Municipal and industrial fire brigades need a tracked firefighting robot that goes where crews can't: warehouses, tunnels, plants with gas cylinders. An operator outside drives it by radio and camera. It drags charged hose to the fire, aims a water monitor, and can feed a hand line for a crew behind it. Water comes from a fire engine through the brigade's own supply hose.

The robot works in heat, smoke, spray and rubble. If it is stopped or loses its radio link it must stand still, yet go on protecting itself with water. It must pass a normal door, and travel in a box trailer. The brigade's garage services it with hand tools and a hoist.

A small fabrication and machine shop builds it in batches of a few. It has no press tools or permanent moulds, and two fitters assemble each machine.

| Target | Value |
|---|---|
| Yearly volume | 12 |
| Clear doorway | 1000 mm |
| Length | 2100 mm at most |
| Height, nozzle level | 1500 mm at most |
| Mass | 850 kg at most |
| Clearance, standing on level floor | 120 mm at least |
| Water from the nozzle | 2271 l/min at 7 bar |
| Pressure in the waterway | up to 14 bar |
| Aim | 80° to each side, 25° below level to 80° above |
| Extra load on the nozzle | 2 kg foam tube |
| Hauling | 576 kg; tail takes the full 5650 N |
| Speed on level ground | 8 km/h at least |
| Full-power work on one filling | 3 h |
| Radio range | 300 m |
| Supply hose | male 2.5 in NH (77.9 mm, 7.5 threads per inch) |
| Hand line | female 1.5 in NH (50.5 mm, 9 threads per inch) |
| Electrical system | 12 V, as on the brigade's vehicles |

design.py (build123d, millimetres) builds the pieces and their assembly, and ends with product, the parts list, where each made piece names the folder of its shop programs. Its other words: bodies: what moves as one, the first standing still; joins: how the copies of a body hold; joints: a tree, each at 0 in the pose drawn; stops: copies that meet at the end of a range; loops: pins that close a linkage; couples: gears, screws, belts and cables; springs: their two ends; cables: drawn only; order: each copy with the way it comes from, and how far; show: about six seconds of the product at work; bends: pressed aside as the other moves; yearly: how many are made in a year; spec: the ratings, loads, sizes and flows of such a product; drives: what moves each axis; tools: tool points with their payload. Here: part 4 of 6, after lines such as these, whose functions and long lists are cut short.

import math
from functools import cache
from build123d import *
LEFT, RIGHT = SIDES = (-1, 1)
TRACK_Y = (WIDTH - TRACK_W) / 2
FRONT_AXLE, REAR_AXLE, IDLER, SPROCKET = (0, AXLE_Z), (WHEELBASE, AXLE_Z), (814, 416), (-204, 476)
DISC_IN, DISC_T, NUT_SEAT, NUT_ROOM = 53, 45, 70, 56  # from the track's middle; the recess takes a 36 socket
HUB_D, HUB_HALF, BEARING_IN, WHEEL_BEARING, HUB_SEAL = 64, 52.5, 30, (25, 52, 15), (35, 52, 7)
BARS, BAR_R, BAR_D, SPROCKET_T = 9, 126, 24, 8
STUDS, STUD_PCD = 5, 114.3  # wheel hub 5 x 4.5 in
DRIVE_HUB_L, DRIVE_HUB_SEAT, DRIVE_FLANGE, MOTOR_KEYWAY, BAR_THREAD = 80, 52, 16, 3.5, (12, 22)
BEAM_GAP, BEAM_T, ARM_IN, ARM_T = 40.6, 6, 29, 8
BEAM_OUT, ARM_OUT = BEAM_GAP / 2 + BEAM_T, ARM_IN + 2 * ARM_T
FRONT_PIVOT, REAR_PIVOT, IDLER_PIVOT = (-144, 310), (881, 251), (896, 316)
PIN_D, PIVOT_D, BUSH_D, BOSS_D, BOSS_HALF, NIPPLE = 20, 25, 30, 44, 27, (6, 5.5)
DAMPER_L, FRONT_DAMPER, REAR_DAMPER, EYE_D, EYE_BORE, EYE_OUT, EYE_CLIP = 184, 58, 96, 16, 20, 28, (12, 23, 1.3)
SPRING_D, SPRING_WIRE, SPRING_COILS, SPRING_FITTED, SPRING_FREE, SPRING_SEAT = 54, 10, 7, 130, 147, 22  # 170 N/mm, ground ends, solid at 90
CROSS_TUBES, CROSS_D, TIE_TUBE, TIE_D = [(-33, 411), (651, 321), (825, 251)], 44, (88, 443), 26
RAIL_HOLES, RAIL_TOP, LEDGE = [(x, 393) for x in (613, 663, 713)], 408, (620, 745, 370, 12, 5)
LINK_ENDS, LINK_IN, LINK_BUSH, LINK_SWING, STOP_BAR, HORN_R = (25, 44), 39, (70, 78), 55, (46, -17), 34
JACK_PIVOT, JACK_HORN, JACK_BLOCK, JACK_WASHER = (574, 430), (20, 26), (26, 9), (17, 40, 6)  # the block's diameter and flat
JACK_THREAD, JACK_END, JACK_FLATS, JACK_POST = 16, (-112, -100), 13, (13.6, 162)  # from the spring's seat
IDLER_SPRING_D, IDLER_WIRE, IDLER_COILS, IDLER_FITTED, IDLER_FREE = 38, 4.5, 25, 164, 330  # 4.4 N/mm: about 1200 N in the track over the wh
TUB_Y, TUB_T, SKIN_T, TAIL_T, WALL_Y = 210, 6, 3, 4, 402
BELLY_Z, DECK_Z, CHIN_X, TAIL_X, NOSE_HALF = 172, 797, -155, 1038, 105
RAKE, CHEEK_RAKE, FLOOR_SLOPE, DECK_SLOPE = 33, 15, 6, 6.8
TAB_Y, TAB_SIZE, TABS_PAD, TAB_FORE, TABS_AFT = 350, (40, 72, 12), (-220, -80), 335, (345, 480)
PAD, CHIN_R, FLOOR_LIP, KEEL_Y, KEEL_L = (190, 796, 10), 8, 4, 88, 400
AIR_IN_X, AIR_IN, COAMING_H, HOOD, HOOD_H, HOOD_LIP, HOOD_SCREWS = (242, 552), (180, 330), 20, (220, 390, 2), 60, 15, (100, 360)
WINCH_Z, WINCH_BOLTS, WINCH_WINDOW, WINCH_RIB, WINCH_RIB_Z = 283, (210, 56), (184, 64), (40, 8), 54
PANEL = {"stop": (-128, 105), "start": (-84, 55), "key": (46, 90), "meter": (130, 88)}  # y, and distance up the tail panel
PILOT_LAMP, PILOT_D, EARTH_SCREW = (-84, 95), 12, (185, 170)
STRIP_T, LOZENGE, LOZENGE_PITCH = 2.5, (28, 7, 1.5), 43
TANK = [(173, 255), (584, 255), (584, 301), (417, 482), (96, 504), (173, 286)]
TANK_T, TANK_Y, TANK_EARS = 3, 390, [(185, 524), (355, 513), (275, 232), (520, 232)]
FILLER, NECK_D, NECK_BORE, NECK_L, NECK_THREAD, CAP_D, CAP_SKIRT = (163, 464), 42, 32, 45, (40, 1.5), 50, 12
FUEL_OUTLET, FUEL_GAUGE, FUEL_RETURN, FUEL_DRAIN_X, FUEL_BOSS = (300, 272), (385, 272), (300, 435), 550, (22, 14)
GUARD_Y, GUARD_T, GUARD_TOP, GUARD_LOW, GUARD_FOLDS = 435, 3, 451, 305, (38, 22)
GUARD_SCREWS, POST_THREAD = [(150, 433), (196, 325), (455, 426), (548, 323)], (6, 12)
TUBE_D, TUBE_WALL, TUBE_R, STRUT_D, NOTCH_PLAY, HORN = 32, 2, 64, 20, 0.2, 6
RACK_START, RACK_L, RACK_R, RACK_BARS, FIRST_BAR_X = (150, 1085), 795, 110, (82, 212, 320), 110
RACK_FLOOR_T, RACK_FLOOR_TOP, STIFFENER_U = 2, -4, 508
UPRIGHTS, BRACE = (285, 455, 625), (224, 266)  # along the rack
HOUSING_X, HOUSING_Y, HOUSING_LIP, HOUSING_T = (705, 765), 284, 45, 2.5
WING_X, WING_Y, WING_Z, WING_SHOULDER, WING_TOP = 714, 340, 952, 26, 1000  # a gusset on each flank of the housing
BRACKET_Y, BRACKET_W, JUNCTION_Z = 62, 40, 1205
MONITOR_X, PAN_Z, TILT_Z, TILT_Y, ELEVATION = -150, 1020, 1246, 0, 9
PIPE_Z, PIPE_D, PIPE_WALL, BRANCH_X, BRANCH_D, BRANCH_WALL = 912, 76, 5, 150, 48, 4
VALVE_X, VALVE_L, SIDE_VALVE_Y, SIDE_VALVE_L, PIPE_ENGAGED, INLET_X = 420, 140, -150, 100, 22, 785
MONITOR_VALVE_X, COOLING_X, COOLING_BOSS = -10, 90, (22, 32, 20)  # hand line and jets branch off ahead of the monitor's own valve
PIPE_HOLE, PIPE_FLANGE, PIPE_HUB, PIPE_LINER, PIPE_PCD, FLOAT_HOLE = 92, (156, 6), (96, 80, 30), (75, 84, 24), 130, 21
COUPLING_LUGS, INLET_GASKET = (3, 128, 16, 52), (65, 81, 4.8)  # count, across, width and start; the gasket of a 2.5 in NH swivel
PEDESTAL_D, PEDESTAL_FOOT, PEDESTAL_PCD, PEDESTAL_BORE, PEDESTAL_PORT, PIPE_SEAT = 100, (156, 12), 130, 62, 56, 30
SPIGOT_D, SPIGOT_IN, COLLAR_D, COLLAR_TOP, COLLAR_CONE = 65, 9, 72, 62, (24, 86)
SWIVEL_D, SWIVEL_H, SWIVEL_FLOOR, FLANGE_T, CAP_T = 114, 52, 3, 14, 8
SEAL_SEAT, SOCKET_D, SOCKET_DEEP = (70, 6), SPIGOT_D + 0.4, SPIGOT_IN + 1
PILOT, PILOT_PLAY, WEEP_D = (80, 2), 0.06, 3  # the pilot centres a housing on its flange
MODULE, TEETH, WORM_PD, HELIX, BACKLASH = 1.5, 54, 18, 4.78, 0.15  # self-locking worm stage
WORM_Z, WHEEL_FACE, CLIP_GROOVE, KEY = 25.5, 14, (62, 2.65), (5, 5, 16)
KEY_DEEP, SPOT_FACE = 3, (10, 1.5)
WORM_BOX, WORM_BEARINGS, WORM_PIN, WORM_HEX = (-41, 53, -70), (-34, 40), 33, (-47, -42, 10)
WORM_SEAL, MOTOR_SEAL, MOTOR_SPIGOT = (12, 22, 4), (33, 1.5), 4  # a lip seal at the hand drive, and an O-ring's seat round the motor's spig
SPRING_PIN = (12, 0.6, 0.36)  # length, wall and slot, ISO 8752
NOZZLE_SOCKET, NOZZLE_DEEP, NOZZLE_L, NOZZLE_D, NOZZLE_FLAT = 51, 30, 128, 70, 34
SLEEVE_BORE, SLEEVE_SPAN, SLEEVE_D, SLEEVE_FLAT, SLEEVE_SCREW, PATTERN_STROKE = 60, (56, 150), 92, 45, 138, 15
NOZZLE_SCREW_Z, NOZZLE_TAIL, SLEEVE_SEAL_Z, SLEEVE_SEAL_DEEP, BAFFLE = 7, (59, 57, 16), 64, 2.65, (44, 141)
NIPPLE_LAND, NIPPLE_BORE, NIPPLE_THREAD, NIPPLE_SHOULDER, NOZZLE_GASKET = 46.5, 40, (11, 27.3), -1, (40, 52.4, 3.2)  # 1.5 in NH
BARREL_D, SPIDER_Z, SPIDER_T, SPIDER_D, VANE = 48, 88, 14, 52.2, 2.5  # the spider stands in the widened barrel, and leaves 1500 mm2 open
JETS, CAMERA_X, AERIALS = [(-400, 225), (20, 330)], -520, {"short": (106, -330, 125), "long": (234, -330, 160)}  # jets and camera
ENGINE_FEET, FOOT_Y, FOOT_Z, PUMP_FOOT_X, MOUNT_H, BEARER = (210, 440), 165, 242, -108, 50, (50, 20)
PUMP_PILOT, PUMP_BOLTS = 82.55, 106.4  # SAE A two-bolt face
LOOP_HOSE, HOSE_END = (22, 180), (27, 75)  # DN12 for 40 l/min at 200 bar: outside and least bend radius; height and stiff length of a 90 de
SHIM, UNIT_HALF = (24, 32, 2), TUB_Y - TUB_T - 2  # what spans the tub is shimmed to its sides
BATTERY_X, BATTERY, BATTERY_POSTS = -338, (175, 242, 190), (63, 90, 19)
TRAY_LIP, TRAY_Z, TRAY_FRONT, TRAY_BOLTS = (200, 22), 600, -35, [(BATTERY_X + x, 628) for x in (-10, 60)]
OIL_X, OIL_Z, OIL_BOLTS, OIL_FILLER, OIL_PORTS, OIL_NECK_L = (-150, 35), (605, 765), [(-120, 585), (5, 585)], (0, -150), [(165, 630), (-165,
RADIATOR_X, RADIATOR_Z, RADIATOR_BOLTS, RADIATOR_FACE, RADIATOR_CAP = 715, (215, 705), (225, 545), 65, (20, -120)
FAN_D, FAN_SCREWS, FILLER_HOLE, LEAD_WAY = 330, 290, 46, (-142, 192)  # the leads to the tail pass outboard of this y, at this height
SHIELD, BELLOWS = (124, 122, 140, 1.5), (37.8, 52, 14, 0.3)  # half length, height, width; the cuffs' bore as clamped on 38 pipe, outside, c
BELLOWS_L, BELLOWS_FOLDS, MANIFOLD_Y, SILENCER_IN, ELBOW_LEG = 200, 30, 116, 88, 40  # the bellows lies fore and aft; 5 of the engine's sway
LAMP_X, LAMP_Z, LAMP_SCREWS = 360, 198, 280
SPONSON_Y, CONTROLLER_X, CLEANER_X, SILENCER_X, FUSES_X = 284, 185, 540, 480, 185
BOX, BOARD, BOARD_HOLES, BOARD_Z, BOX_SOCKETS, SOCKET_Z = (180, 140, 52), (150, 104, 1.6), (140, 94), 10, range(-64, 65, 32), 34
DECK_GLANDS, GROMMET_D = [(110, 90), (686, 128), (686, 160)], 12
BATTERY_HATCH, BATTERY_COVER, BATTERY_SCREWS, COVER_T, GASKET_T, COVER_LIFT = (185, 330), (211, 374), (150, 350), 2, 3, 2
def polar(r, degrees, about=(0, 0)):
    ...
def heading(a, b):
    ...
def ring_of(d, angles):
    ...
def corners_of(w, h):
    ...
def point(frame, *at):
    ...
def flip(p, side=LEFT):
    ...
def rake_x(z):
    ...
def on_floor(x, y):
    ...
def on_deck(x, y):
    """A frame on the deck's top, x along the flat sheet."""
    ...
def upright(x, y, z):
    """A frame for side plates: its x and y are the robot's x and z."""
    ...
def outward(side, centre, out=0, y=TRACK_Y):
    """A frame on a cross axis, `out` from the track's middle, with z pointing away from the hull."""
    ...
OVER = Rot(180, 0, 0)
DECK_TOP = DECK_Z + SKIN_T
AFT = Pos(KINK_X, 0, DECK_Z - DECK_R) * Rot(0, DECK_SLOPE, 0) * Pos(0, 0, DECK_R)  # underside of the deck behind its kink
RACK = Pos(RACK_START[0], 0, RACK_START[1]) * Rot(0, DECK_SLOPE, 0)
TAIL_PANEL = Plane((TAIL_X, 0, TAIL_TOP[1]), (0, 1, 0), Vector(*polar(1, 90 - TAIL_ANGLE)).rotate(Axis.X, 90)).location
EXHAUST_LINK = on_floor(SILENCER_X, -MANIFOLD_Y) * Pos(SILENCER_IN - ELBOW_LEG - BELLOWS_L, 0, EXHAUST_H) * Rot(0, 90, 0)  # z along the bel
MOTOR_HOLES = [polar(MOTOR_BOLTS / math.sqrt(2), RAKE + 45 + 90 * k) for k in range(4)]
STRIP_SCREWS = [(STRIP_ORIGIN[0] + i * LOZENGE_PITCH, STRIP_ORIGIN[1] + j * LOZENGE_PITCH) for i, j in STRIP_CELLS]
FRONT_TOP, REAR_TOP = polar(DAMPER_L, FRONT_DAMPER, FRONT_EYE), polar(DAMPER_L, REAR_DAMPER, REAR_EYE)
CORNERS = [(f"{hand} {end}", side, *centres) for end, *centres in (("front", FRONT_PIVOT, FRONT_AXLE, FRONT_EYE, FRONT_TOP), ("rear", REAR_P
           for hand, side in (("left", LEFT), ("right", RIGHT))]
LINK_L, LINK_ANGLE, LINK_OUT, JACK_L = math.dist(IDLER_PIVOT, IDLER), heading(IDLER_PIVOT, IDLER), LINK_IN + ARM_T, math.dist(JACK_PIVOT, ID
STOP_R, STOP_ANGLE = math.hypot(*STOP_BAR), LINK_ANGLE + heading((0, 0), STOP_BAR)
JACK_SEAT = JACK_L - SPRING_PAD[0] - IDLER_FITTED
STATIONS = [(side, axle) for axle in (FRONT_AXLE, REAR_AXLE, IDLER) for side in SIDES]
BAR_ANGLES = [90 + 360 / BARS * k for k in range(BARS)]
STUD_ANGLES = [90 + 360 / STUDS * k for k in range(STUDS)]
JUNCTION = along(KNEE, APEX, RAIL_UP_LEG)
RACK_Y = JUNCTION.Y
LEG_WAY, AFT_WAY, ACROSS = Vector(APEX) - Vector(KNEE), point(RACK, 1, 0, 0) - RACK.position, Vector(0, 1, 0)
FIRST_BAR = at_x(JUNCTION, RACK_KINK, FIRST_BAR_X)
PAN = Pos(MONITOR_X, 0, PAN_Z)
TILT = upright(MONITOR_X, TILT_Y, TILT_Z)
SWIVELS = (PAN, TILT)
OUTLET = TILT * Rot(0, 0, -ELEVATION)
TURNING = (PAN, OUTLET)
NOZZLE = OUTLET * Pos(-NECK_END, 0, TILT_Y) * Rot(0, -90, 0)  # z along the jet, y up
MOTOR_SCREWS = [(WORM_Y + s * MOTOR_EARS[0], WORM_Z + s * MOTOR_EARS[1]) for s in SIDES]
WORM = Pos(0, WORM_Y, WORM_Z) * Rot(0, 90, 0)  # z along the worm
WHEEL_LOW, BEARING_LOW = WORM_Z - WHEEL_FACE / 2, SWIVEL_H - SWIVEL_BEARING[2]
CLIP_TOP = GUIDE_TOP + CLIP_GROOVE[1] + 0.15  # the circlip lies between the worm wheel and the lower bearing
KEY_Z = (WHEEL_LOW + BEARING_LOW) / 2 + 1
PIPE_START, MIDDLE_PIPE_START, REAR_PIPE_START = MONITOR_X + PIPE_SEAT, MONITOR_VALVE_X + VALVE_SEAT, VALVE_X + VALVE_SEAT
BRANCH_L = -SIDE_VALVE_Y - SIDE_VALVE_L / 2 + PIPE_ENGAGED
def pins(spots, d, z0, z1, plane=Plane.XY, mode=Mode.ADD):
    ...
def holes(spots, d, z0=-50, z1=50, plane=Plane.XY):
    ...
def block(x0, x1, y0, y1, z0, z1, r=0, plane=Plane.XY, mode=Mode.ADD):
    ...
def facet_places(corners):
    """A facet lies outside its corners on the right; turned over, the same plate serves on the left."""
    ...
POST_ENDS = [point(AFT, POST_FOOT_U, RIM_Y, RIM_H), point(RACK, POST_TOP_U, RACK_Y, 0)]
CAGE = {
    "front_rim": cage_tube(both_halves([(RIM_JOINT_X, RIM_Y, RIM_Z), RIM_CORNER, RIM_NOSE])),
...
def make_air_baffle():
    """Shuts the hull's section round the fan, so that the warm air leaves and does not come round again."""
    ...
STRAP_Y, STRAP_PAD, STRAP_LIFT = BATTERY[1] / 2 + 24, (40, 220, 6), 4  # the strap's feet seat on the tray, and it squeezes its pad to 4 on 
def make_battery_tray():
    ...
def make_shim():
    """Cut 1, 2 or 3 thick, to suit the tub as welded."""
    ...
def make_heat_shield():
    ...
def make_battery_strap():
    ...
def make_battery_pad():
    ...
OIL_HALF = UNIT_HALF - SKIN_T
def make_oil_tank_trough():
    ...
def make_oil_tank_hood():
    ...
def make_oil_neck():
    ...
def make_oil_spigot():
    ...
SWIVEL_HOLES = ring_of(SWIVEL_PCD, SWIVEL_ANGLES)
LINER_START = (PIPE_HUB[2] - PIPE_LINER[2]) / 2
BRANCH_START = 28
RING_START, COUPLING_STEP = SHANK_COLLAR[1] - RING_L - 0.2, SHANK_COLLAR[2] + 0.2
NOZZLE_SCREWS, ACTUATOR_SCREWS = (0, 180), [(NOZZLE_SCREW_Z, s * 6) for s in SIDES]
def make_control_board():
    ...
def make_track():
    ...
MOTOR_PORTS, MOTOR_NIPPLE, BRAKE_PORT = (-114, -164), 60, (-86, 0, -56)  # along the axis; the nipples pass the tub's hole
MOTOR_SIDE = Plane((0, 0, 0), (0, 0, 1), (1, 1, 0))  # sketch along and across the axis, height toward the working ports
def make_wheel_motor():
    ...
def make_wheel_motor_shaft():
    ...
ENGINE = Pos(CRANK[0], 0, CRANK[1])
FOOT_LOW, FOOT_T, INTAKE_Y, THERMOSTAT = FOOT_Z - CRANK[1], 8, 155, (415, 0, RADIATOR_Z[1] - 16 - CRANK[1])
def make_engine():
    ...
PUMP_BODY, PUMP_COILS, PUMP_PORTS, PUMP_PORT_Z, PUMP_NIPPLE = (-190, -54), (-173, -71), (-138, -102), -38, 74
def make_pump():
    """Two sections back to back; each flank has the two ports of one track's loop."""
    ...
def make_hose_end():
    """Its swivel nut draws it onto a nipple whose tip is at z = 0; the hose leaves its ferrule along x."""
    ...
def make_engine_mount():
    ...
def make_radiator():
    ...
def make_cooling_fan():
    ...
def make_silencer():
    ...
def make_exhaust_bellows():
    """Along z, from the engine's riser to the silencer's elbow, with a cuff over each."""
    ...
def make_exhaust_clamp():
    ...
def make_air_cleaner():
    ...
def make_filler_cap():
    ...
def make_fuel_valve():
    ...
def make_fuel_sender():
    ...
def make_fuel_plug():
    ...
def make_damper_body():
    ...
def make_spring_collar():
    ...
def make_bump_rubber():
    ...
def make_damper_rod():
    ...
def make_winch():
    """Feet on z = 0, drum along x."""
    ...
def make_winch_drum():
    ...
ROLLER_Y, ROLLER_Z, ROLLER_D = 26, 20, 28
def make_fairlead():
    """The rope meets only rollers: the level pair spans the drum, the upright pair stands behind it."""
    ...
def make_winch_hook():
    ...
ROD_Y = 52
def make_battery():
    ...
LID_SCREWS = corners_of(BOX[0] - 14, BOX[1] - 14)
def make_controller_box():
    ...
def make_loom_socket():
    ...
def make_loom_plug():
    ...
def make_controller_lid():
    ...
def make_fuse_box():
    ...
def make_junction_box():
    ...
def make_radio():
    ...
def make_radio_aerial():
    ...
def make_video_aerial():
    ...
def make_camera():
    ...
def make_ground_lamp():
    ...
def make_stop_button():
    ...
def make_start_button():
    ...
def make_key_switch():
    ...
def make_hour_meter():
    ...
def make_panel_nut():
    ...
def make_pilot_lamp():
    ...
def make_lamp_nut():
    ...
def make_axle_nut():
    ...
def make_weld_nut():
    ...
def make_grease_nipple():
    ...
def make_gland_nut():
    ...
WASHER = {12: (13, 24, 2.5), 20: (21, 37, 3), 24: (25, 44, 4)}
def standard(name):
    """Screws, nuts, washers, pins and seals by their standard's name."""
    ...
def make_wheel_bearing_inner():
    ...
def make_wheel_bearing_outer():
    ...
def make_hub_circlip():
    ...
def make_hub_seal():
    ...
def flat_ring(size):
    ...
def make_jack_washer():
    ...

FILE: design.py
@cache
def make_inlet_gasket():
    return flat_ring(INLET_GASKET)


@cache
def make_nozzle_gasket():
    return flat_ring(NOZZLE_GASKET)


@cache
def make_swivel_circlip():
    with BuildPart() as clip:
        pins(O, 74, -2.5, 0)
        holes(O, CLIP_GROOVE[0])
        block(-40, 0, -3, 3, -3, 1, mode=Mode.SUBTRACT)
    return clip.part


@cache
def make_swivel_key():
    w, h, length = KEY
    with BuildPart() as key:
        with BuildSketch(TOWARD_X.offset(SPIGOT_D / 2 - KEY_DEEP)):
            with Locations((0, KEY_Z)):
                SlotOverall(length, w, rotation=90)
        extrude(amount=h)
    return key.part


@cache
def make_hub_washer():
    return plain_tube(44, 15.5, 0, 4)


# ======================================================================== where each copy stands

HERE = Location()


def lift(z):
    return Pos(0, 0, z)


def spotted(frame, spots, z=0):
    return [frame * Pos(x, y, z) for x, y in spots]


def on_sides(spots, y, over=False):
    """Frames on both flanks at a distance y from the middle plane, left side first."""
    return [outward(side, spot, y=y) * (OVER if over else HERE) for side in SIDES for spot in spots]


def paired(side, centre, out, angle=0):
    """Two plates, `out` to each side of a track's middle: the inner one first."""
    return [upright(centre[0], side * (TRACK_Y + k * out), centre[1]) * Rot(0, 0, angle) for k in SIDES]


def facing(stations, out=0):
    """Frames back to back on each axis: toward the hull, then away from it."""
    return [outward(side, centre) * turn * lift(out) for side, centre in stations for turn in (OVER, HERE)]


PIVOTS = [*[(side, pivot) for _, side, pivot, *_ in CORNERS], *[(side, IDLER_PIVOT) for side in SIDES]]
BOSSES = [outward(side, pivot) * Rot(0, 0, -side * 135 * (pivot == IDLER_PIVOT)) for side, pivot in PIVOTS]  # the idlers' nipples point up and aft
FORK_HALVES = [ARM_OUT] * 4 + [LINK_OUT] * 2
DAMPERS = [Pos(eye[0], side * TRACK_Y, eye[1]) * Rot(0, 90 - heading(eye, top), 0) for _, side, _, _, eye, top in CORNERS]
SPROCKETS = [outward(side, SPROCKET) for side in SIDES]
WHEEL_MOTORS = [outward(side, SPROCKET, y=TUB_Y) for side in SIDES]
MOTOR_CASES = [place * Rot(0, 0, 45 + side * (45 - RAKE)) for side, place in zip(SIDES, WHEEL_MOTORS)]  # the ports point up and a little aft
PAD_TABS, DECK_TABS = ([[frame * Pos(0, side * TAB_Y, 0) * Rot(0, 0, 90 - 90 * side) for frame in frames] for side in SIDES]
                       for frames in ([Pos(x, 0, DECK_Z - PAD[2]) for x in TABS_PAD], [Pos(TAB_FORE, 0, DECK_Z), *[AFT * Pos(u, 0, 0) for u in TABS_AFT]]))
NECKS = [Pos(FILLER[0], side * TANK_Y, FILLER[1]) * Rot(0, 0, 90 + 90 * side) * Rot(90 - GUARD_FOLDS[0], 0, 0) for side in SIDES]
OIL_NECK = Pos(*OIL_FILLER, OIL_Z[1] + SKIN_T)
MOUNTS = [Pos(x, y, BELLY_Z + BEARER[1]) for x, y in [*[(x, side * FOOT_Y) for side in SIDES for x in ENGINE_FEET], (PUMP_FOOT_X, 0)]]
WORMS = [PAN * WORM, TILT * WORM * Rot(0, 0, ELEVATION * TEETH)]
PIPE_AXIS, BRANCH_AXIS = Pos(0, 0, PIPE_Z) * Rot(0, 90, 0), upright(BRANCH_X, 0, PIPE_Z)
MAIN_VALVE, SIDE_VALVE, INLET = Pos(VALVE_X, 0, PIPE_Z), Pos(BRANCH_X, SIDE_VALVE_Y, PIPE_Z) * Rot(0, 0, -90), PIPE_AXIS * lift(INLET_X)
WINCH = Plane((TAIL_X, 0, WINCH_Z), (0, -1, 0), (-1, 0, 0)).location
FAIRLEAD = Plane((TAIL_X + TAIL_T, 0, WINCH_Z), (0, 1, 0), (1, 0, 0)).location
ROPE_OUT = point(FAIRLEAD, -30, -ROLLER_Y, ROLLER_Z + ROLLER_D / 2 + 3)  # where the rope leaves the lower roller
FAN = Plane((BAFFLE_X + SKIN_T, 0, RADIATOR_MID), (0, 1, 0), (1, 0, 0)).location
CONTROLLER, FUSES = on_floor(CONTROLLER_X, SPONSON_Y), on_floor(FUSES_X, -SPONSON_Y)
SILENCER, CLEANER = on_floor(SILENCER_X, -SPONSON_Y), on_floor(CLEANER_X, SPONSON_Y)
FLOOR_SCREWS = [place for side in SIDES for k in (0, 1) for place in floor_screws(side, k)]
CONTROLS = {name: TAIL_PANEL * Pos(y, distance, TAIL_T) for name, (y, distance) in PANEL.items()}
AERIAL_FEET = {name: AFT * Pos(u, y, SKIN_T) for name, (u, y, _) in AERIALS.items()}
JUNCTION_BOX = Plane((BRACKET_X + SKIN_T, BRACKET_Y, JUNCTION_Z), (0, 1, 0), (1, 0, 0)).location
ON_DECK, TRAY, PILOT_SEAT, EARTH = lift(DECK_TOP), Pos(BATTERY_X, 0, TRAY_Z), TAIL_PANEL * Pos(*PILOT_LAMP, TAIL_T), TAIL_PANEL * Pos(*EARTH_SCREW, TAIL_T)
HATCH_SEATS, BATTERY_SEAT, HOOD_SEATS = [on_deck(*spot) for spot in HATCHES], on_deck(BATTERY_X, 0), [on_deck(x, 0) for x in AIR_IN_X]
HOOD_POSTS = [place for seat in HOOD_SEATS for place in spotted(seat, corners_of(*HOOD_SCREWS))]
SOCKET_SEATS = [CONTROLLER * upright(x, -BOX[1] / 2, SOCKET_Z) for x in BOX_SOCKETS]
PIPE_COLLAR, COOLING_PORT = PIPE_AXIS * lift(HOUSING_X[0] + HOUSING_T), Pos(COOLING_X, 0, PIPE_Z - COOLING_BOSS[1]) * OVER * Rot(0, 0, 90)
MONITOR_VALVE = Pos(MONITOR_VALVE_X, 0, PIPE_Z) * Rot(-90, 0, 0)  # its drive lies to the right
FUEL_PORTS = on_sides([FUEL_OUTLET, FUEL_GAUGE], TUB_Y + 2 * TANK_T, over=True)
FUEL_DRAINS = [Pos(FUEL_DRAIN_X, side * (TUB_Y + TANK_Y) / 2, TANK[0][1]) * OVER for side in SIDES]
GLAND_SEATS = [on_deck(*spot) for spot in DECK_GLANDS]
STRAP_FEET = [TRAY * Pos(0, side * STRAP_Y, 0) for side in SIDES]
JET_FEET = [Pos(x, y, DECK_TOP) * Rot(0, 0, 0 if x < MONITOR_X else math.copysign(90, -y)) for x, y in JET_HOLES]
KEEL_OFF = (TUB_T + TUBE_D / 2) / math.cos(math.radians(RAKE))
JACKS = [Pos(JACK_PIVOT[0], side * TRACK_Y, JACK_PIVOT[1]) * Rot(0, 90 - heading(JACK_PIVOT, IDLER), 0) for side in SIDES]  # z toward the idler
STOP_AT = polar(STOP_R, STOP_ANGLE, IDLER_PIVOT)


def oil_loop(side, motor, z, x):
    """A hose's end on a wheel motor and its end on the pump, and the corner at which their axes meet."""
    nipple = Plane(motor * MOTOR_SIDE.location * Pos(z, 0, MOTOR_NIPPLE))
    on_pump = Plane(point(ENGINE, x, side * PUMP_NIPPLE, PUMP_PORT_Z), (0, 0, 1), (0, side, 0))
    elbow, foot = (end.from_local_coords((0, 0, HOSE_END[0])) for end in (nipple, on_pump))
    corner = foot + (0, 0, (elbow - foot).dot(nipple.z_dir) / nipple.z_dir.Z)
    return Plane(nipple.origin, corner - elbow, nipple.z_dir).location, on_pump.location, corner


OIL_LOOPS = [oil_loop(side, motor, z, x) for side, motor in zip(SIDES, MOTOR_CASES) for z, x in zip(MOTOR_PORTS, PUMP_PORTS)]

PLACES = {
    "Belly": [HERE],
    "Tub side": [upright(0, side * (TUB_Y - TUB_T / 2), 0) for side in SIDES],
    "Tail plate": [Plane((TAIL_X, 0, 0), (0, 1, 0), (1, 0, 0)).location],
    "Tail panel": [TAIL_PANEL],
    "Left sponson": [HERE],
    "Right sponson": [HERE],
    "Nose facet": facet_places(NOSE_FACET),
    "Cheek": facet_places(CHEEK),
    "Cheek cup": [place * Pos(*CUP_AT) * turn for place, turn in zip(facet_places(CHEEK), (OVER, lift(SKIN_T)))],
    "Tail cheek": facet_places(TAIL_CHEEK),
    "Winch rib": [Pos(TAIL_X, 0, WINCH_Z + s * WINCH_RIB_Z) for s in SIDES],
    "Deck tab": [place for pad, deck in zip(PAD_TABS, DECK_TABS) for place in pad + deck],
    "Keel tube": [Pos(rake_x(DECK_Z) - KEEL_OFF, side * KEEL_Y, DECK_Z) * Rot(0, -RAKE, 0) for side in SIDES],
    "Cross tube": [upright(x, 0, z) for x, z in CROSS_TUBES],
    "Tie tube": [upright(TIE_TUBE[0], 0, TIE_TUBE[1])],
    "Engine bearer": [Pos(0, side * FOOT_Y, BELLY_Z) for side in SIDES],
    "Pump pad": [Pos(PUMP_FOOT_X, 0, BELLY_Z)],
    "Front beam": [place for side in SIDES for place in paired(side, (0, 0), BEAM_OUT - BEAM_T / 2)],
    "Rear beam": [place for side in SIDES for place in paired(side, (0, 0), BEAM_OUT - BEAM_T / 2)],
    "Beam ledge": [upright(0, side * (TRACK_Y + BEAM_OUT + LEDGE[4] / 2), 0) for side in SIDES],
    "Pivot boss": BOSSES,
    "Pivot bush": facing(PIVOTS, BOSS_HALF),
    "Pivot sleeve": [outward(*pivot) for pivot in PIVOTS],
    "Grease nipple": [boss * upright(0, -BOSS_D / 2, 0) for boss in BOSSES],
    "Jack block": JACKS,
    "Jack screw": [jack * lift(JACK_SEAT) for jack in JACKS],
    "Jack washer": [jack * lift(-JACK_BLOCK[1]) for jack in JACKS],
    "Jack nut": [jack * lift(-JACK_BLOCK[1] - JACK_WASHER[2]) * OVER for jack in JACKS],
    "Idler spring": [jack * lift(JACK_SEAT) for jack in JACKS],
    "Idler arm": [place for side in SIDES for place in paired(side, IDLER, ARM_IN + ARM_T / 2)],
    "Spring pad": [jack * lift(JACK_SEAT + IDLER_FITTED) for jack in JACKS],
    "Spring guide": [jack * lift(JACK_SEAT + IDLER_FITTED) for jack in JACKS],
    "Idler link": [place for side in SIDES for place in paired(side, IDLER_PIVOT, LINK_IN + ARM_T / 2, LINK_ANGLE)],
    "Link bush": facing(STATIONS[4:], LINK_IN),
    "Link spacer": facing(PIVOTS[4:], ARM_IN),
    "Stop bar": [outward(side, STOP_AT) for side in SIDES],
    "Stop clip": [outward(side, STOP_AT, -LINK_OUT - 0.32) * OVER * Rot(0, 0, 90 - 90 * side) for side in SIDES],
    "Idler bolt": [outward(*pivot, LINK_OUT) for pivot in PIVOTS[4:]],
    "Left tread strip": [upright(0, -WALL_Y - SKIN_T, 0)],
    "Right tread strip": [upright(0, WALL_Y + SKIN_T, 0)],
    "Strip screw": on_sides(STRIP_SCREWS, WALL_Y + SKIN_T + STRIP_T),
    "Weld nut": [*on_sides(STRIP_SCREWS, WALL_Y, over=True), *[place * lift(-SKIN_T) * OVER for place in (*STRAP_FEET, *[on_deck(*spot) for spot in HATCH_HOLES + BATTERY_HOLES])]],
    # side tanks and guards
    "Tank inner wall": [upright(0, side * (TUB_Y + TANK_T / 2), 0) for side in SIDES],
    "Tank outer wall": [upright(0, side * (TANK_Y - TANK_T / 2), 0) for side in SIDES],
    "Tank band": [upright(0, side * (TUB_Y + TANK_Y) / 2, 0) for side in SIDES],
    "Tank bottom": [upright(0, side * (TUB_Y + TANK_Y) / 2, 0) for side in SIDES],
    "Wear rail": [upright(0, side * TRACK_Y, 0) for side in SIDES],
    "Fuel spigot": on_sides([FUEL_RETURN], TUB_Y, over=True),
    "Fuel boss": [*FUEL_PORTS[:2], FUEL_DRAINS[0], *FUEL_PORTS[2:], FUEL_DRAINS[1]],
    "Fuel valve": [port * lift(FUEL_BOSS[1]) for port in FUEL_PORTS[::2]],
    "Fuel sender": [FUEL_PORTS[1] * lift(FUEL_BOSS[1])],
    "Fuel plug": [port * lift(FUEL_BOSS[1]) for port in (*FUEL_DRAINS, FUEL_PORTS[3])],
    "Filler neck": NECKS,
    "Filler cap": [*[neck * lift(NECK_L) for neck in NECKS], OIL_NECK * lift(OIL_NECK_L)],
    "Guard post": on_sides(GUARD_SCREWS, TANK_Y),
    "Tank screw": on_sides(TANK_EARS, TUB_Y + TANK_T),
    "Tank nut": on_sides(TANK_EARS, TUB_Y - TUB_T, over=True),
    "Left guard": [upright(0, GUARD_T - GUARD_Y, 0)],
    "Right guard": [upright(0, GUARD_Y, 0)],
    "Guard screw": on_sides(GUARD_SCREWS, GUARD_Y),
    # suspension and wheels
    "Front arm": [place for _, side, pivot, axle, *_ in CORNERS[:2] for place in paired(side, pivot, ARM_IN + ARM_T / 2, heading(pivot, axle))],
    "Rear arm": [place for _, side, pivot, axle, *_ in CORNERS[2:] for place in paired(side, pivot, ARM_IN + ARM_T / 2, heading(pivot, axle))],
    "Front spring lever": [place for _, side, pivot, _, eye, _ in CORNERS[:2] for place in paired(side, pivot, ARM_OUT - ARM_T / 2, heading(pivot, eye))],
    "Rear spring lever": [place for _, side, pivot, _, eye, _ in CORNERS[2:] for place in paired(side, pivot, ARM_OUT - ARM_T / 2, heading(pivot, eye))],
    "Pivot pin": [outward(*pivot) for pivot in PIVOTS[:4]],
    "Pivot washer": [outward(*pivot, -out) * OVER for pivot, out in zip(PIVOTS, FORK_HALVES)],
    "Pivot nut": [outward(*pivot, -out - WASHER[20][2]) * OVER for pivot, out in zip(PIVOTS, FORK_HALVES)],
    "Damper body": DAMPERS,
    "Damper rod": DAMPERS,
    "Bump rubber": [damper * lift(SPRING_SEAT + 6) for damper in DAMPERS],
    "Coil spring": [damper * lift(SPRING_SEAT) for damper in DAMPERS],
    "Spring collar": [damper * lift(SPRING_SEAT + SPRING_FITTED) for damper in DAMPERS],
    "Upper damper bush": [outward(side, top) for _, side, *_, top in CORNERS],
    "Lower damper bush": [outward(side, eye) for _, side, _, _, eye, _ in CORNERS],
    "Upper damper pin": [outward(side, top) for _, side, *_, top in CORNERS],
    "Lower damper pin": [outward(side, eye) for _, side, _, _, eye, _ in CORNERS],
    "Upper damper clip": [outward(side, top, -BEAM_OUT - 0.32) * OVER * Rot(0, 0, -90 if top == FRONT_TOP else 90) for _, side, *_, top in CORNERS],
    "Lower damper clip": [outward(side, eye, -ARM_OUT - 0.32) * OVER for _, side, _, _, eye, _ in CORNERS],
    "Wheel hub": [outward(*station) for station in STATIONS],
    "Hub circlip": facing(STATIONS, BEARING_IN),
    "Axle": [outward(*station) for station in STATIONS],
    "Wheel bearing outer": facing(STATIONS, BEARING_IN),
    "Wheel bearing inner": facing(STATIONS, BEARING_IN),
    "Hub seal": facing(STATIONS, HUB_HALF - HUB_SEAL[2]),
    "Seal sleeve": facing(STATIONS),
    "Road wheel": facing(STATIONS[:4]),
    "Idler wheel": facing(STATIONS[4:]),
    "Axle washer": facing(STATIONS, NUT_SEAT),
    "Axle nut": facing(STATIONS, NUT_SEAT + WASHER[24][2]),
    "Track": [upright(0, side * TRACK_Y, 0) for side in SIDES],
    # track drives
    "Wheel motor": MOTOR_CASES,
    "Wheel motor shaft": WHEEL_MOTORS,
    "Motor bolt": on_sides([(SPROCKET[0] + x, SPROCKET[1] + z) for x, z in MOTOR_HOLES], TUB_Y - TUB_T, over=True),
    "Drive hub": [place * lift(DISC_IN) for place in SPROCKETS],
    "Hub washer": [place * lift(DISC_IN - DRIVE_HUB_L + DRIVE_HUB_SEAT) for place in SPROCKETS],
    "Hub screw": [place * lift(DISC_IN - DRIVE_HUB_L + DRIVE_HUB_SEAT + 4) for place in SPROCKETS],
    "Sprocket disc": [place * lift(DISC_IN) for place in SPROCKETS],
    "Sprocket ring": [place * lift(-DISC_IN - SPROCKET_T) for place in SPROCKETS],
    "Sprocket bar": [p for place in SPROCKETS for p in spotted(place, ring_of(2 * BAR_R, BAR_ANGLES))],
    "Bar bolt": [p * turn * lift(DISC_IN + SPROCKET_T) for place in SPROCKETS for turn in (OVER, HERE) for p in spotted(place, ring_of(2 * BAR_R, BAR_ANGLES))],
    "Wheel stud": [p for place in SPROCKETS for p in spotted(place, ring_of(STUD_PCD, STUD_ANGLES), DISC_IN + 45 - DRIVE_FLANGE)],
    "Wheel washer": [p for place in SPROCKETS for p in spotted(place, ring_of(STUD_PCD, STUD_ANGLES), DISC_IN + SPROCKET_T)],
    "Wheel nut": [p for place in SPROCKETS for p in spotted(place, ring_of(STUD_PCD, STUD_ANGLES), DISC_IN + SPROCKET_T + WASHER[12][2])],
    # power unit
    "Engine": [ENGINE],
    "Pump": [ENGINE],
    "Pump bolt": [ENGINE * Pos(-14, side * PUMP_BOLTS / 2, 0) * Rot(0, -90, 0) for side in SIDES],
    "Hose end": [end for *ends, _ in OIL_LOOPS for end in ends],
    "Engine mount": MOUNTS,
    "Mount screw": [place * lift(MOUNT_H + FOOT_T) for place in MOUNTS],
    "Radiator": [Pos(RADIATOR_X, 0, 0)],
    "Radiator screw": on_sides([(RADIATOR_X, z) for z in RADIATOR_BOLTS], TUB_Y),
    "Air baffle": [TOWARD_X.location * lift(BAFFLE_X)],
    "Cooling fan": [FAN],
    "Fan screw": spotted(FAN, corners_of(FAN_SCREWS, FAN_SCREWS), 4),
    "Silencer": [SILENCER],
    "Heat shield": [SILENCER],
    "Exhaust bellows": [EXHAUST_LINK],
    "Exhaust clamp": [EXHAUST_LINK * lift(z) for z in (-BELLOWS[2] / 2, BELLOWS_L + BELLOWS[2] / 2)],
    "Air cleaner": [CLEANER],
    "Floor screw": [place * lift(4 + SHIELD[3] * (k in (2, 3))) for k, place in enumerate(FLOOR_SCREWS)],
    "Floor nut": [place * lift(-SKIN_T) * OVER for place in FLOOR_SCREWS],
    "Oil tank trough": [HERE],
    "Oil tank hood": [HERE],
    "Oil neck": [OIL_NECK],
    "Oil spigot": spotted(TOWARD_X.location, OIL_PORTS, OIL_X[1] + SKIN_T),
    "Side screw": on_sides(OIL_BOLTS + TRAY_BOLTS, TUB_Y),
    "Side nut": on_sides(OIL_BOLTS + TRAY_BOLTS, OIL_HALF, over=True),
    "Shim": on_sides([*OIL_BOLTS, *TRAY_BOLTS, *[(RADIATOR_X, z) for z in RADIATOR_BOLTS]], UNIT_HALF),
    "Winch": [WINCH],
    "Winch drum": [WINCH],
    "Fairlead": [FAIRLEAD],
    "Winch hook": [Pos(ROPE_OUT) * lift(-24) * OVER],
    "Winch bolt": spotted(FAIRLEAD, corners_of(*WINCH_BOLTS), 5),
    # electrics
    "Battery tray": [TRAY],
    "Battery": [TRAY],
    "Battery strap": [TRAY],
    "Battery pad": [TRAY * lift(BATTERY[2] + STRAP_LIFT)],
    "Strap screw": [place * lift(2) for place in STRAP_FEET],
    "Fuse box": [FUSES],
    "Controller box": [CONTROLLER],
    "Control board": [CONTROLLER * lift(BOARD_Z)],
    "Board screw": spotted(CONTROLLER, corners_of(*BOARD_HOLES), BOARD_Z + BOARD[2]),
    "Controller lid": [CONTROLLER * lift(BOX[2])],
    "Lid screw": spotted(CONTROLLER, LID_SCREWS, BOX[2] + 4),
    "Loom socket": SOCKET_SEATS,
    "Loom plug": SOCKET_SEATS,
    "Gland": GLAND_SEATS,
    "Gland nut": [place * lift(-SKIN_T) * OVER for place in GLAND_SEATS],
    "Stop button": [CONTROLS["stop"]],
    "Start button": [CONTROLS["start"]],
    "Key switch": [CONTROLS["key"]],
    "Hour meter": [CONTROLS["meter"]],
    "Panel nut": [place * lift(-TAIL_T) * OVER for place in CONTROLS.values()],
    "Pilot lamp": [PILOT_SEAT],
    "Lamp nut": [PILOT_SEAT * lift(-TAIL_T) * OVER],
    "Earth screw": [EARTH],
    "Earth nut": [EARTH * lift(-TAIL_T) * OVER],
    "Ground lamp": [upright(LAMP_X, -TUB_Y, LAMP_Z)],
    "Lamp screw": [upright(x, -TUB_Y - 4, z) for x, z in LAMP_HOLES],
    "Camera": [ON_DECK * Pos(CAMERA_X, 0, 0)],
    "Camera screw": spotted(ON_DECK, CAMERA_HOLES, 4),
    "Radio aerial": [AERIAL_FEET["long"]],
    "Video aerial": [AERIAL_FEET["short"]],
    "Deck nut": [place * lift(-SKIN_T) * OVER for place in (*spotted(ON_DECK, CAMERA_HOLES), *AERIAL_FEET.values(), *JET_FEET)],
    "Radio": [UNDER_RACK * Pos(*RADIO)],
    "Junction box": [JUNCTION_BOX],
    "Box screw": [*spotted(UNDER_RACK, RADIO_HOLES, RACK_FLOOR_T), *[Pos(BRACKET_X, y, z) * Rot(0, -90, 0) for y, z in JUNCTION_HOLES]],
    # deck and cage
    "Deck": [lift(DECK_Z)],
    "Deck screw": [place * lift(SKIN_T) for place in sum(DECK_TABS, [])],
    "Pad screw": [place * lift(PAD[2] + SKIN_T) for place in sum(PAD_TABS, [])],
    "Hatch gasket": HATCH_SEATS,
    "Hatch cover": [seat * lift(COVER_LIFT) for seat in HATCH_SEATS],
    "Battery gasket": [BATTERY_SEAT],
    "Battery cover": [BATTERY_SEAT * lift(COVER_LIFT)],
    "Hatch screw": [on_deck(*spot) * lift(COVER_LIFT + COVER_T) for spot in HATCH_HOLES + BATTERY_HOLES],
    "Coaming": [seat * Rot(0, 0, a) for seat in HOOD_SEATS for a in (0, 180)],
    "Hood post": HOOD_POSTS,
    "Air hood": [seat * lift(HOOD_H) for seat in HOOD_SEATS],
    "Hood screw": [post * lift(HOOD_H + HOOD[2]) for post in HOOD_POSTS],
    "Monitor pad": [Pos(MONITOR_X, 0, DECK_Z)],
    **{name.replace("_", " ").capitalize(): [HERE] for name in CAGE},
    "Cage post": [HERE, Plane(flip(POST_ENDS[0]), AFT_WAY, flip(POST_ENDS[1] - POST_ENDS[0]).cross(AFT_WAY)).location * Plane(POST_ENDS[0], AFT_WAY, (POST_ENDS[1] - POST_ENDS[0]).cross(AFT_WAY)).location.inverse()][::-1],
    "Cross bar": [Pos(flip(FIRST_BAR, 0)) * Rot(0, -heading((JUNCTION.X, JUNCTION.Z), RACK_START), 0), *[RACK * Pos(u, 0, 0) for u in RACK_BARS]],
    "Rail upright": [*[RACK * Pos(u, side * RACK_Y, 0) for side in SIDES for u in UPRIGHTS], RACK * Pos(RACK_L, 0, 0) * Rot(0, 0, 90)],
    "Rail brace": [RACK * Pos(0, side * RACK_Y, 0) for side in SIDES],
    "Rack floor": [RACK * lift(RACK_FLOOR_TOP)],
    "Rack stiffener": [UNDER_RACK * upright(STIFFENER_U, 0, -STIFFENER[1] / 2)],
    "Rear housing": [HERE],
    "Housing wing": [Plane((WING_X, 0, 0), (0, side, 0), (side, 0, 0)).location for side in SIDES],
    "Box bracket": [HERE],
    # waterway and monitor
    "Pedestal": [ON_DECK * Pos(MONITOR_X, 0, 0)],
    "Pedestal bolt": spotted(ON_DECK * Pos(MONITOR_X, 0, 0), PEDESTAL_HOLES, PEDESTAL_FOOT[1]),
    "Front pipe": [PIPE_AXIS * lift(PIPE_START)],
    "Monitor valve": [MONITOR_VALVE],
    "Monitor valve ball": [MONITOR_VALVE],
    "Middle pipe": [PIPE_AXIS * lift(MIDDLE_PIPE_START)],
    "Cooling boss": [COOLING_PORT],
    "Branch pipe": [BRANCH_AXIS * lift(BRANCH_START)],
    "Rear pipe": [PIPE_AXIS * lift(REAR_PIPE_START)],
    "Pipe collar": [PIPE_COLLAR],
    "Collar liner": [PIPE_COLLAR * lift(LINER_START + PIPE_LINER[2])],
    "Collar ring": [PIPE_COLLAR * lift(-HOUSING_T)],
    "Collar screw": spotted(PIPE_COLLAR, PIPE_SCREWS, PIPE_FLANGE[1]),
    "Hose inlet": [INLET],
    "Inlet coupling": [INLET],
    "Coupling ring": [INLET],
    "Inlet gasket": [INLET * lift(COUPLING_STEP + INLET_GASKET[2])],
    "Main valve": [MAIN_VALVE],
    "Main valve ball": [MAIN_VALVE],
    "Side valve": [SIDE_VALVE],
    "Side valve ball": [SIDE_VALVE],
    "Side outlet": [BRANCH_AXIS * lift(BRANCH_L + SIDE_VALVE_L - 2 * PIPE_ENGAGED)],
    "Cooling valve": [COOLING_PORT * lift(COOLING_BOSS[2])],
    "Spray jet": JET_FEET,
    "Swivel housing": list(SWIVELS),
    "Swivel cap": [frame * lift(SWIVEL_H) for frame in SWIVELS],
    "Swivel bearing outer": [frame * lift(BEARING_LOW) for frame in SWIVELS],
    "Swivel bearing inner": [frame * lift(BEARING_LOW) for frame in SWIVELS],
    "Guide bearing outer": [frame * lift(SWIVEL_FLOOR) for frame in SWIVELS],
    "Guide bearing inner": [frame * lift(SWIVEL_FLOOR) for frame in SWIVELS],

    "Swivel seal": [frame * lift(-(PILOT[1] + SEAL_SEAT[1]) / 2) for frame in SWIVELS],
    "Worm wheel": list(TURNING),
    "Swivel key": list(TURNING),
    "Swivel circlip": [frame * lift(CLIP_TOP) for frame in TURNING],
    "Worm": WORMS,
    "Worm pin": [worm * Pos(-SPRING_PIN[0] / 2, 0, WORM_PIN) * Rot(0, 90, 0) for worm in WORMS],
    "Worm bearing outer": [frame * WORM * lift(z) for frame in SWIVELS for z in WORM_BEARINGS],
    "Worm bearing inner": [frame * WORM * lift(z) for frame in SWIVELS for z in WORM_BEARINGS],
    "Worm seal": [frame * WORM * lift(WORM_BOX[0] + WORM_SEAL[2]) * OVER for frame in SWIVELS],
    "Worm shim": [frame * WORM * lift(WORM_BOX[1] - MOTOR_SPIGOT) for frame in SWIVELS],
    "Motor seal": [frame * WORM * lift(WORM_BOX[1] - MOTOR_SEAL[1] / 2) for frame in SWIVELS],
    "Gearmotor": [frame * WORM for frame in SWIVELS],
    "Gearmotor shaft": WORMS,
    "Gearmotor screw": [p for frame in SWIVELS for p in spotted(frame * TOWARD_X.location, MOTOR_SCREWS, WORM_BOX[1] + 4)],
    "Pan bolt": spotted(PAN, SWIVEL_HOLES, SWIVEL_H + CAP_T),
    "Tilt screw": [p * OVER for p in spotted(TILT, SWIVEL_HOLES, SPOT_FACE[1] - FLANGE_T)],
    "Tilt nut": spotted(TILT, SWIVEL_HOLES, SWIVEL_H + CAP_T),
    "Monitor column": [PAN],
    "Outlet elbow": [OUTLET],
    "Nozzle body": [NOZZLE],
    "Nozzle gasket": [NOZZLE * lift(NOZZLE_DEEP)],
    "Sleeve seal": [NOZZLE * lift(SLEEVE_SEAL_Z)],
    "Nozzle screw": [NOZZLE * Rot(0, 0, a) * Pos(NOZZLE_TAIL[1] / 2 + 6, 0, NOZZLE_SCREW_Z) * Rot(0, 90, 0) for a in NOZZLE_SCREWS],
    "Actuator collar": [NOZZLE],
    "Throat ring": [NOZZLE],
    "Nozzle spider": [NOZZLE * lift(SPIDER_Z)],
    "Baffle stem": [NOZZLE],
    "Baffle nut": [NOZZLE * lift(SPIDER_Z) * OVER],
    "Pattern sleeve": [NOZZLE],
    "Pattern actuator": [NOZZLE],
    "Pattern rod": [NOZZLE],
    "Actuator screw": spotted(NOZZLE * TOWARD_Y.location, ACTUATOR_SCREWS, NOZZLE_FLAT + 5),
    "Sleeve screw": spotted(NOZZLE * TOWARD_Y.location, [(SLEEVE_SCREW, 0)], ROD_Y + 6),
}

ZINC, STAINLESS, BLACKENED = "zinc steel", "stainless steel", "blackened steel"
# Screws in tapped holes and thin nuts go in with medium threadlocker; pipe threads and plugs go in with sealant, which also holds the valves upright.
STANDARD = {
    "Jack nut": (f"ISO4032 M{JACK_THREAD}", BLACKENED), "Idler bolt": ("ISO4017 M20x130", ZINC), "Stop clip": (f"DIN6799 {EYE_CLIP[0]}", STAINLESS), "Hood screw": ("ISO7380 M6x12", STAINLESS),
    "Earth screw": ("ISO7380 M6x16", BLACKENED), "Earth nut": ("ISO7040 M6", ZINC), "Collar screw": ("ISO4762 M8x16", STAINLESS), "Motor seal": ("ORING 28x2", "black rubber"),
    "Strip screw": ("ISO7380 M6x12", BLACKENED), "Tank screw": ("ISO4762 M8x20", ZINC), "Tank nut": ("ISO7040 M8", ZINC), "Guard screw": ("ISO7380 M6x12", ZINC),
    "Pivot washer": ("ISO7089 M20", ZINC), "Pivot nut": ("ISO7040 M20", ZINC), "Upper damper clip": (f"DIN6799 {EYE_CLIP[0]}", STAINLESS), "Lower damper clip": (f"DIN6799 {EYE_CLIP[0]}", STAINLESS),
    "Axle washer": ("ISO7089 M24", BLACKENED), "Motor bolt": ("ISO4762 M12x20", ZINC),
    "Hub screw": ("ISO4017 M12x25", ZINC), "Bar bolt": ("ISO4017 M12x25", ZINC), "Wheel stud": ("ROD M12x45", ZINC), "Wheel washer": ("ISO7089 M12", BLACKENED),
    "Wheel nut": ("ISO7040 M12", BLACKENED), "Pump bolt": ("ISO4017 M10x30", ZINC), "Mount screw": ("ISO4762 M10x20", ZINC), "Radiator screw": ("ISO7380 M8x20", ZINC),
    "Fan screw": ("ISO4762 M6x16", ZINC), "Floor screw": ("ISO4762 M6x16", ZINC), "Floor nut": ("ISO7040 M6", ZINC), "Side screw": ("ISO7380 M8x25", ZINC), "Side nut": ("ISO7040 M8", ZINC),
    "Winch bolt": ("ISO4762 M10x25", ZINC), "Strap screw": ("ISO4762 M6x12", ZINC), "Board screw": ("ISO4762 M3x8", ZINC), "Lid screw": ("ISO4762 M4x12", STAINLESS),
    "Gland": ("GLAND M16", "black plastic"), "Lamp screw": ("ISO4762 M6x10", ZINC), "Camera screw": ("ISO4762 M6x16", STAINLESS), "Deck nut": ("ISO7040 M6", STAINLESS),
    "Box screw": ("ISO7380 M5x10", STAINLESS), "Deck screw": ("ISO7380 M8x16", STAINLESS), "Pedestal bolt": ("ISO4762 M10x25", STAINLESS), "Swivel seal": ("ORING 65x3", "black rubber"),
    "Gearmotor screw": ("ISO4762 M4x10", STAINLESS), "Pan bolt": ("ISO4017 M5x70", STAINLESS), "Tilt screw": ("ISO4762 M5x80", STAINLESS),
    "Tilt nut": ("ISO7040 M5", STAINLESS), "Sleeve seal": ("ORING 54x3", "black rubber"), "Nozzle screw": ("ISO4026 M5x6", STAINLESS), "Baffle nut": ("ISO7040 M8", STAINLESS),
    "Actuator screw": ("ISO4762 M4x10", STAINLESS), "Sleeve screw": ("ISO4762 M5x25", STAINLESS), "Pad screw": ("ISO7380 M8x25", STAINLESS), "Hatch screw": ("ISO7380 M6x16", STAINLESS),
}


def copies(name, piece=None):
    return [place * (piece or standard(STANDARD[name][0])) for place in PLACES[name]]


if __name__ == "__main__":
    assembly = Compound(children=[
        *copies("Belly", make_belly()),  # Belly
        *copies("Tub side", make_tub_side()),  # Tub side
        *copies("Tail plate", make_tail_plate()),  # Tail plate
        *copies("Tail panel", make_tail_panel()),  # Tail panel
        *copies("Left sponson", make_left_sponson()),  # Left sponson
        *copies("Right sponson", make_right_sponson()),  # Right sponson
        *copies("Nose facet", make_nose_facet()),  # Nose facet
        *copies("Cheek", make_cheek()),  # Cheek
        *copies("Cheek cup", make_cheek_cup()),  # Cheek cup
        *copies("Tail cheek", make_tail_cheek()),  # Tail cheek
        *copies("Winch rib", make_winch_rib()),  # Winch rib
        *copies("Deck tab", make_deck_tab()),  # Deck tab
        *copies("Keel tube", make_keel_tube()),  # Keel tube
        *copies("Cross tube", make_cross_tube()),  # Cross tube
        *copies("Tie tube", make_tie_tube()),  # Tie tube
        *copies("Engine bearer", make_engine_bearer()),  # Engine bearer
        *copies("Pump pad", make_pump_pad()),  # Pump pad
        *copies("Front beam", make_front_beam()),  # Front beam
        *copies("Rear beam", make_rear_beam()),  # Rear beam
        *copies("Beam ledge", make_beam_ledge()),  # Beam ledge
        *copies("Pivot boss", make_pivot_boss()),  # Pivot boss
        *copies("Pivot bush", make_pivot_bush()),  # Pivot bush
        *copies("Pivot sleeve", make_pivot_sleeve()),  # Pivot sleeve
        *copies("Grease nipple", make_grease_nipple()),  # Grease nipple
        *copies("Jack block", make_jack_block()),  # Jack block
        *copies("Jack screw", make_jack_screw()),  # Jack screw
        *copies("Jack washer", make_jack_washer()),  # Jack washer
        *copies("Jack nut"),  # Jack nut
        *copies("Idler spring", make_idler_spring()),  # Idler spring
        *copies("Idler arm", make_idler_arm()),  # Idler arm
        *copies("Spring pad", make_spring_pad()),  # Spring pad
        *copies("Spring guide", make_spring_guide()),  # Spring guide
        *copies("Idler link", make_idler_link()),  # Idler link
        *copies("Link bush", make_link_bush()),  # Link bush
        *copies("Link spacer", make_link_spacer()),  # Link spacer
        *copies("Stop bar", make_stop_bar()),  # Stop bar
        *copies("Stop clip"),  # Stop clip
        *copies("Idler bolt"),  # Idler bolt
        *copies("Left tread strip", make_left_tread_strip()),  # Left tread strip
        *copies("Right tread strip", make_right_tread_strip()),  # Right tread strip
        *copies("Strip screw"),  # Strip screw
        *copies("Weld nut", make_weld_nut()),  # Weld nut
        *copies("Tank inner wall", make_tank_inner_wall()),  # Tank inner wall
        *copies("Tank outer wall", make_tank_outer_wall()),  # Tank outer wall
        *copies("Tank band", make_tank_band()),  # Tank band
        *copies("Tank bottom", make_tank_bottom()),  # Tank bottom
        *copies("Wear rail", make_wear_rail()),  # Wear rail
        *copies("Fuel spigot", make_fuel_spigot()),  # Fuel spigot
        *copies("Fuel boss", make_fuel_boss()),  # Fuel boss
        *copies("Fuel valve", make_fuel_valve()),  # Fuel valve
        *copies("Fuel sender", make_fuel_sender()),  # Fuel sender
        *copies("Fuel plug", make_fuel_plug()),  # Fuel plug
        *copies("Filler neck", make_filler_neck()),  # Filler neck
        *copies("Filler cap", make_filler_cap()),  # Filler cap
        *copies("Guard post", make_guard_post()),  # Guard post
        *copies("Tank screw"),  # Tank screw
        *copies("Tank nut"),  # Tank nut
        *copies("Left guard", make_left_guard()),  # Left guard
        *copies("Right guard", make_right_guard()),  # Right guard
        *copies("Guard screw"),  # Guard screw
        *copies("Front arm", make_front_arm()),  # Front arm
        *copies("Rear arm", make_rear_arm()),  # Rear arm
        *copies("Front spring lever", make_front_spring_lever()),  # Front spring lever
        *copies("Rear spring lever", make_rear_spring_lever()),  # Rear spring lever
        *copies("Pivot pin", make_pivot_pin()),  # Pivot pin
        *copies("Pivot washer"),  # Pivot washer
        *copies("Pivot nut"),  # Pivot nut
        *copies("Damper body", make_damper_body()),  # Damper body
        *copies("Damper rod", make_damper_rod()),  # Damper rod
        *copies("Bump rubber", make_bump_rubber()),  # Bump rubber
        *copies("Coil spring", make_coil_spring()),  # Coil spring
        *copies("Spring collar", make_spring_collar()),  # Spring collar
        *copies("Upper damper bush", make_upper_damper_bush()),  # Upper damper bush
        *copies("Lower damper bush", make_lower_damper_bush()),  # Lower damper bush
        *copies("Upper damper pin", make_upper_damper_pin()),  # Upper damper pin
        *copies("Lower damper pin", make_lower_damper_pin()),  # Lower damper pin
        *copies("Upper damper clip"),  # Upper damper clip
        *copies("Lower damper clip"),  # Lower damper clip
        *copies("Wheel hub", make_wheel_hub()),  # Wheel hub
        *copies("Hub circlip", make_hub_circlip()),  # Hub circlip
        *copies("Axle", make_axle()),  # Axle
        *copies("Wheel bearing outer", make_wheel_bearing_outer()),  # Wheel bearing outer
        *copies("Wheel bearing inner", make_wheel_bearing_inner()),  # Wheel bearing inner
        *copies("Hub seal", make_hub_seal()),  # Hub seal
        *copies("Seal sleeve", make_seal_sleeve()),  # Seal sleeve
        *copies("Road wheel", make_road_wheel()),  # Road wheel
        *copies("Idler wheel", make_idler_wheel()),  # Idler wheel
        *copies("Axle washer"),  # Axle washer
        *copies("Axle nut", make_axle_nut()),  # Axle nut
        *copies("Track", make_track()),  # Track
        *copies("Wheel motor", make_wheel_motor()),  # Wheel motor
        *copies("Wheel motor shaft", make_wheel_motor_shaft()),  # Wheel motor shaft
        *copies("Motor bolt"),  # Motor bolt
        *copies("Drive hub", make_drive_hub()),  # Drive hub
        *copies("Hub washer", make_hub_washer()),  # Hub washer
        *copies("Hub screw"),  # Hub screw
        *copies("Sprocket disc", make_sprocket_disc()),  # Sprocket disc
        *copies("Sprocket ring", make_sprocket_ring()),  # Sprocket ring
        *copies("Sprocket bar", make_sprocket_bar()),  # Sprocket bar
        *copies("Bar bolt"),  # Bar bolt
        *copies("Wheel stud"),  # Wheel stud
        *copies("Wheel washer"),  # Wheel washer
        *copies("Wheel nut"),  # Wheel nut
        *copies("Engine", make_engine()),  # Engine
        *copies("Pump", make_pump()),  # Pump
        *copies("Pump bolt"),  # Pump bolt
        *copies("Hose end", make_hose_end()),  # Hose end
        *copies("Engine mount", make_engine_mount()),  # Engine mount
        *copies("Mount screw"),  # Mount screw
        *copies("Radiator", make_radiator()),  # Radiator
        *copies("Radiator screw"),  # Radiator screw
        *copies("Air baffle", make_air_baffle()),  # Air baffle
        *copies("Cooling fan", make_cooling_fan()),  # Cooling fan
        *copies("Fan screw"),  # Fan screw
        *copies("Silencer", make_silencer()),  # Silencer
        *copies("Heat shield", make_heat_shield()),  # Heat shield
        *copies("Exhaust bellows", make_exhaust_bellows()),  # Exhaust bellows
        *copies("Exhaust clamp", make_exhaust_clamp()),  # Exhaust clamp
        *copies("Air cleaner", make_air_cleaner()),  # Air cleaner
        *copies("Floor screw"),  # Floor screw
        *copies("Floor nut"),  # Floor nut
        *copies("Oil tank trough", make_oil_tank_trough()),  # Oil tank trough
        *copies("Oil tank hood", make_oil_tank_hood()),  # Oil tank hood
        *copies("Oil neck", make_oil_neck()),  # Oil neck
        *copies("Oil spigot", make_oil_spigot()),  # Oil spigot
        *copies("Side screw"),  # Side screw
        *copies("Side nut"),  # Side nut
        *copies("Shim", make_shim()),  # Shim
        *copies("Winch", make_winch()),  # Winch
        *copies("Winch drum", make_winch_drum()),  # Winch drum
        *copies("Fairlead", make_fairlead()),  # Fairlead
        *copies("Winch hook", make_winch_hook()),  # Winch hook
        *copies("Winch bolt"),  # Winch bolt
        *copies("Battery tray", make_battery_tray()),  # Battery tray
        *copies("Battery", make_battery()),  # Battery
        *copies("Battery strap", make_battery_strap()),  # Battery strap
        *copies("Battery pad", make_battery_pad()),  # Battery pad
        *copies("Strap screw"),  # Strap screw
        *copies("Fuse box", make_fuse_box()),  # Fuse box
        *copies("Controller box", make_controller_box()),  # Controller box
        *copies("Control board", make_control_board()),  # Control board
        *copies("Board screw"),  # Board screw
        *copies("Controller lid", make_controller_lid()),  # Controller lid
        *copies("Lid screw"),  # Lid screw
        *copies("Loom socket", make_loom_socket()),  # Loom socket
        *copies("Loom plug", make_loom_plug()),  # Loom plug
        *copies("Gland"),  # Gland
        *copies("Gland nut", make_gland_nut()),  # Gland nut
        *copies("Stop button", make_stop_button()),  # Stop button
        *copies("Start button", make_start_button()),  # Start button
        *copies("Key switch", make_key_switch()),  # Key switch
        *copies("Hour meter", make_hour_meter()),  # Hour meter
        *copies("Panel nut", make_panel_nut()),  # Panel nut
        *copies("Pilot lamp", make_pilot_lamp()),  # Pilot lamp
        *copies("Lamp nut", make_lamp_nut()),  # Lamp nut
        *copies("Earth screw"),  # Earth screw
        *copies("Earth nut"),  # Earth nut
        *copies("Ground lamp", make_ground_lamp()),  # Ground lamp
        *copies("Lamp screw"),  # Lamp screw
        *copies("Camera", make_camera()),  # Camera
        *copies("Camera screw"),  # Camera screw
        *copies("Radio aerial", make_radio_aerial()),  # Radio aerial
        *copies("Video aerial", make_video_aerial()),  # Video aerial
        *copies("Deck nut"),  # Deck nut
        *copies("Radio", make_radio()),  # Radio
        *copies("Junction box", make_junction_box()),  # Junction box
        *copies("Box screw"),  # Box screw
        *copies("Deck", make_deck()),  # Deck
        *copies("Deck screw"),  # Deck screw
        *copies("Pad screw"),  # Pad screw
        *copies("Hatch gasket", make_hatch_gasket()),  # Hatch gasket
        *copies("Hatch cover", make_hatch_cover()),  # Hatch cover
        *copies("Battery gasket", make_battery_gasket()),  # Battery gasket
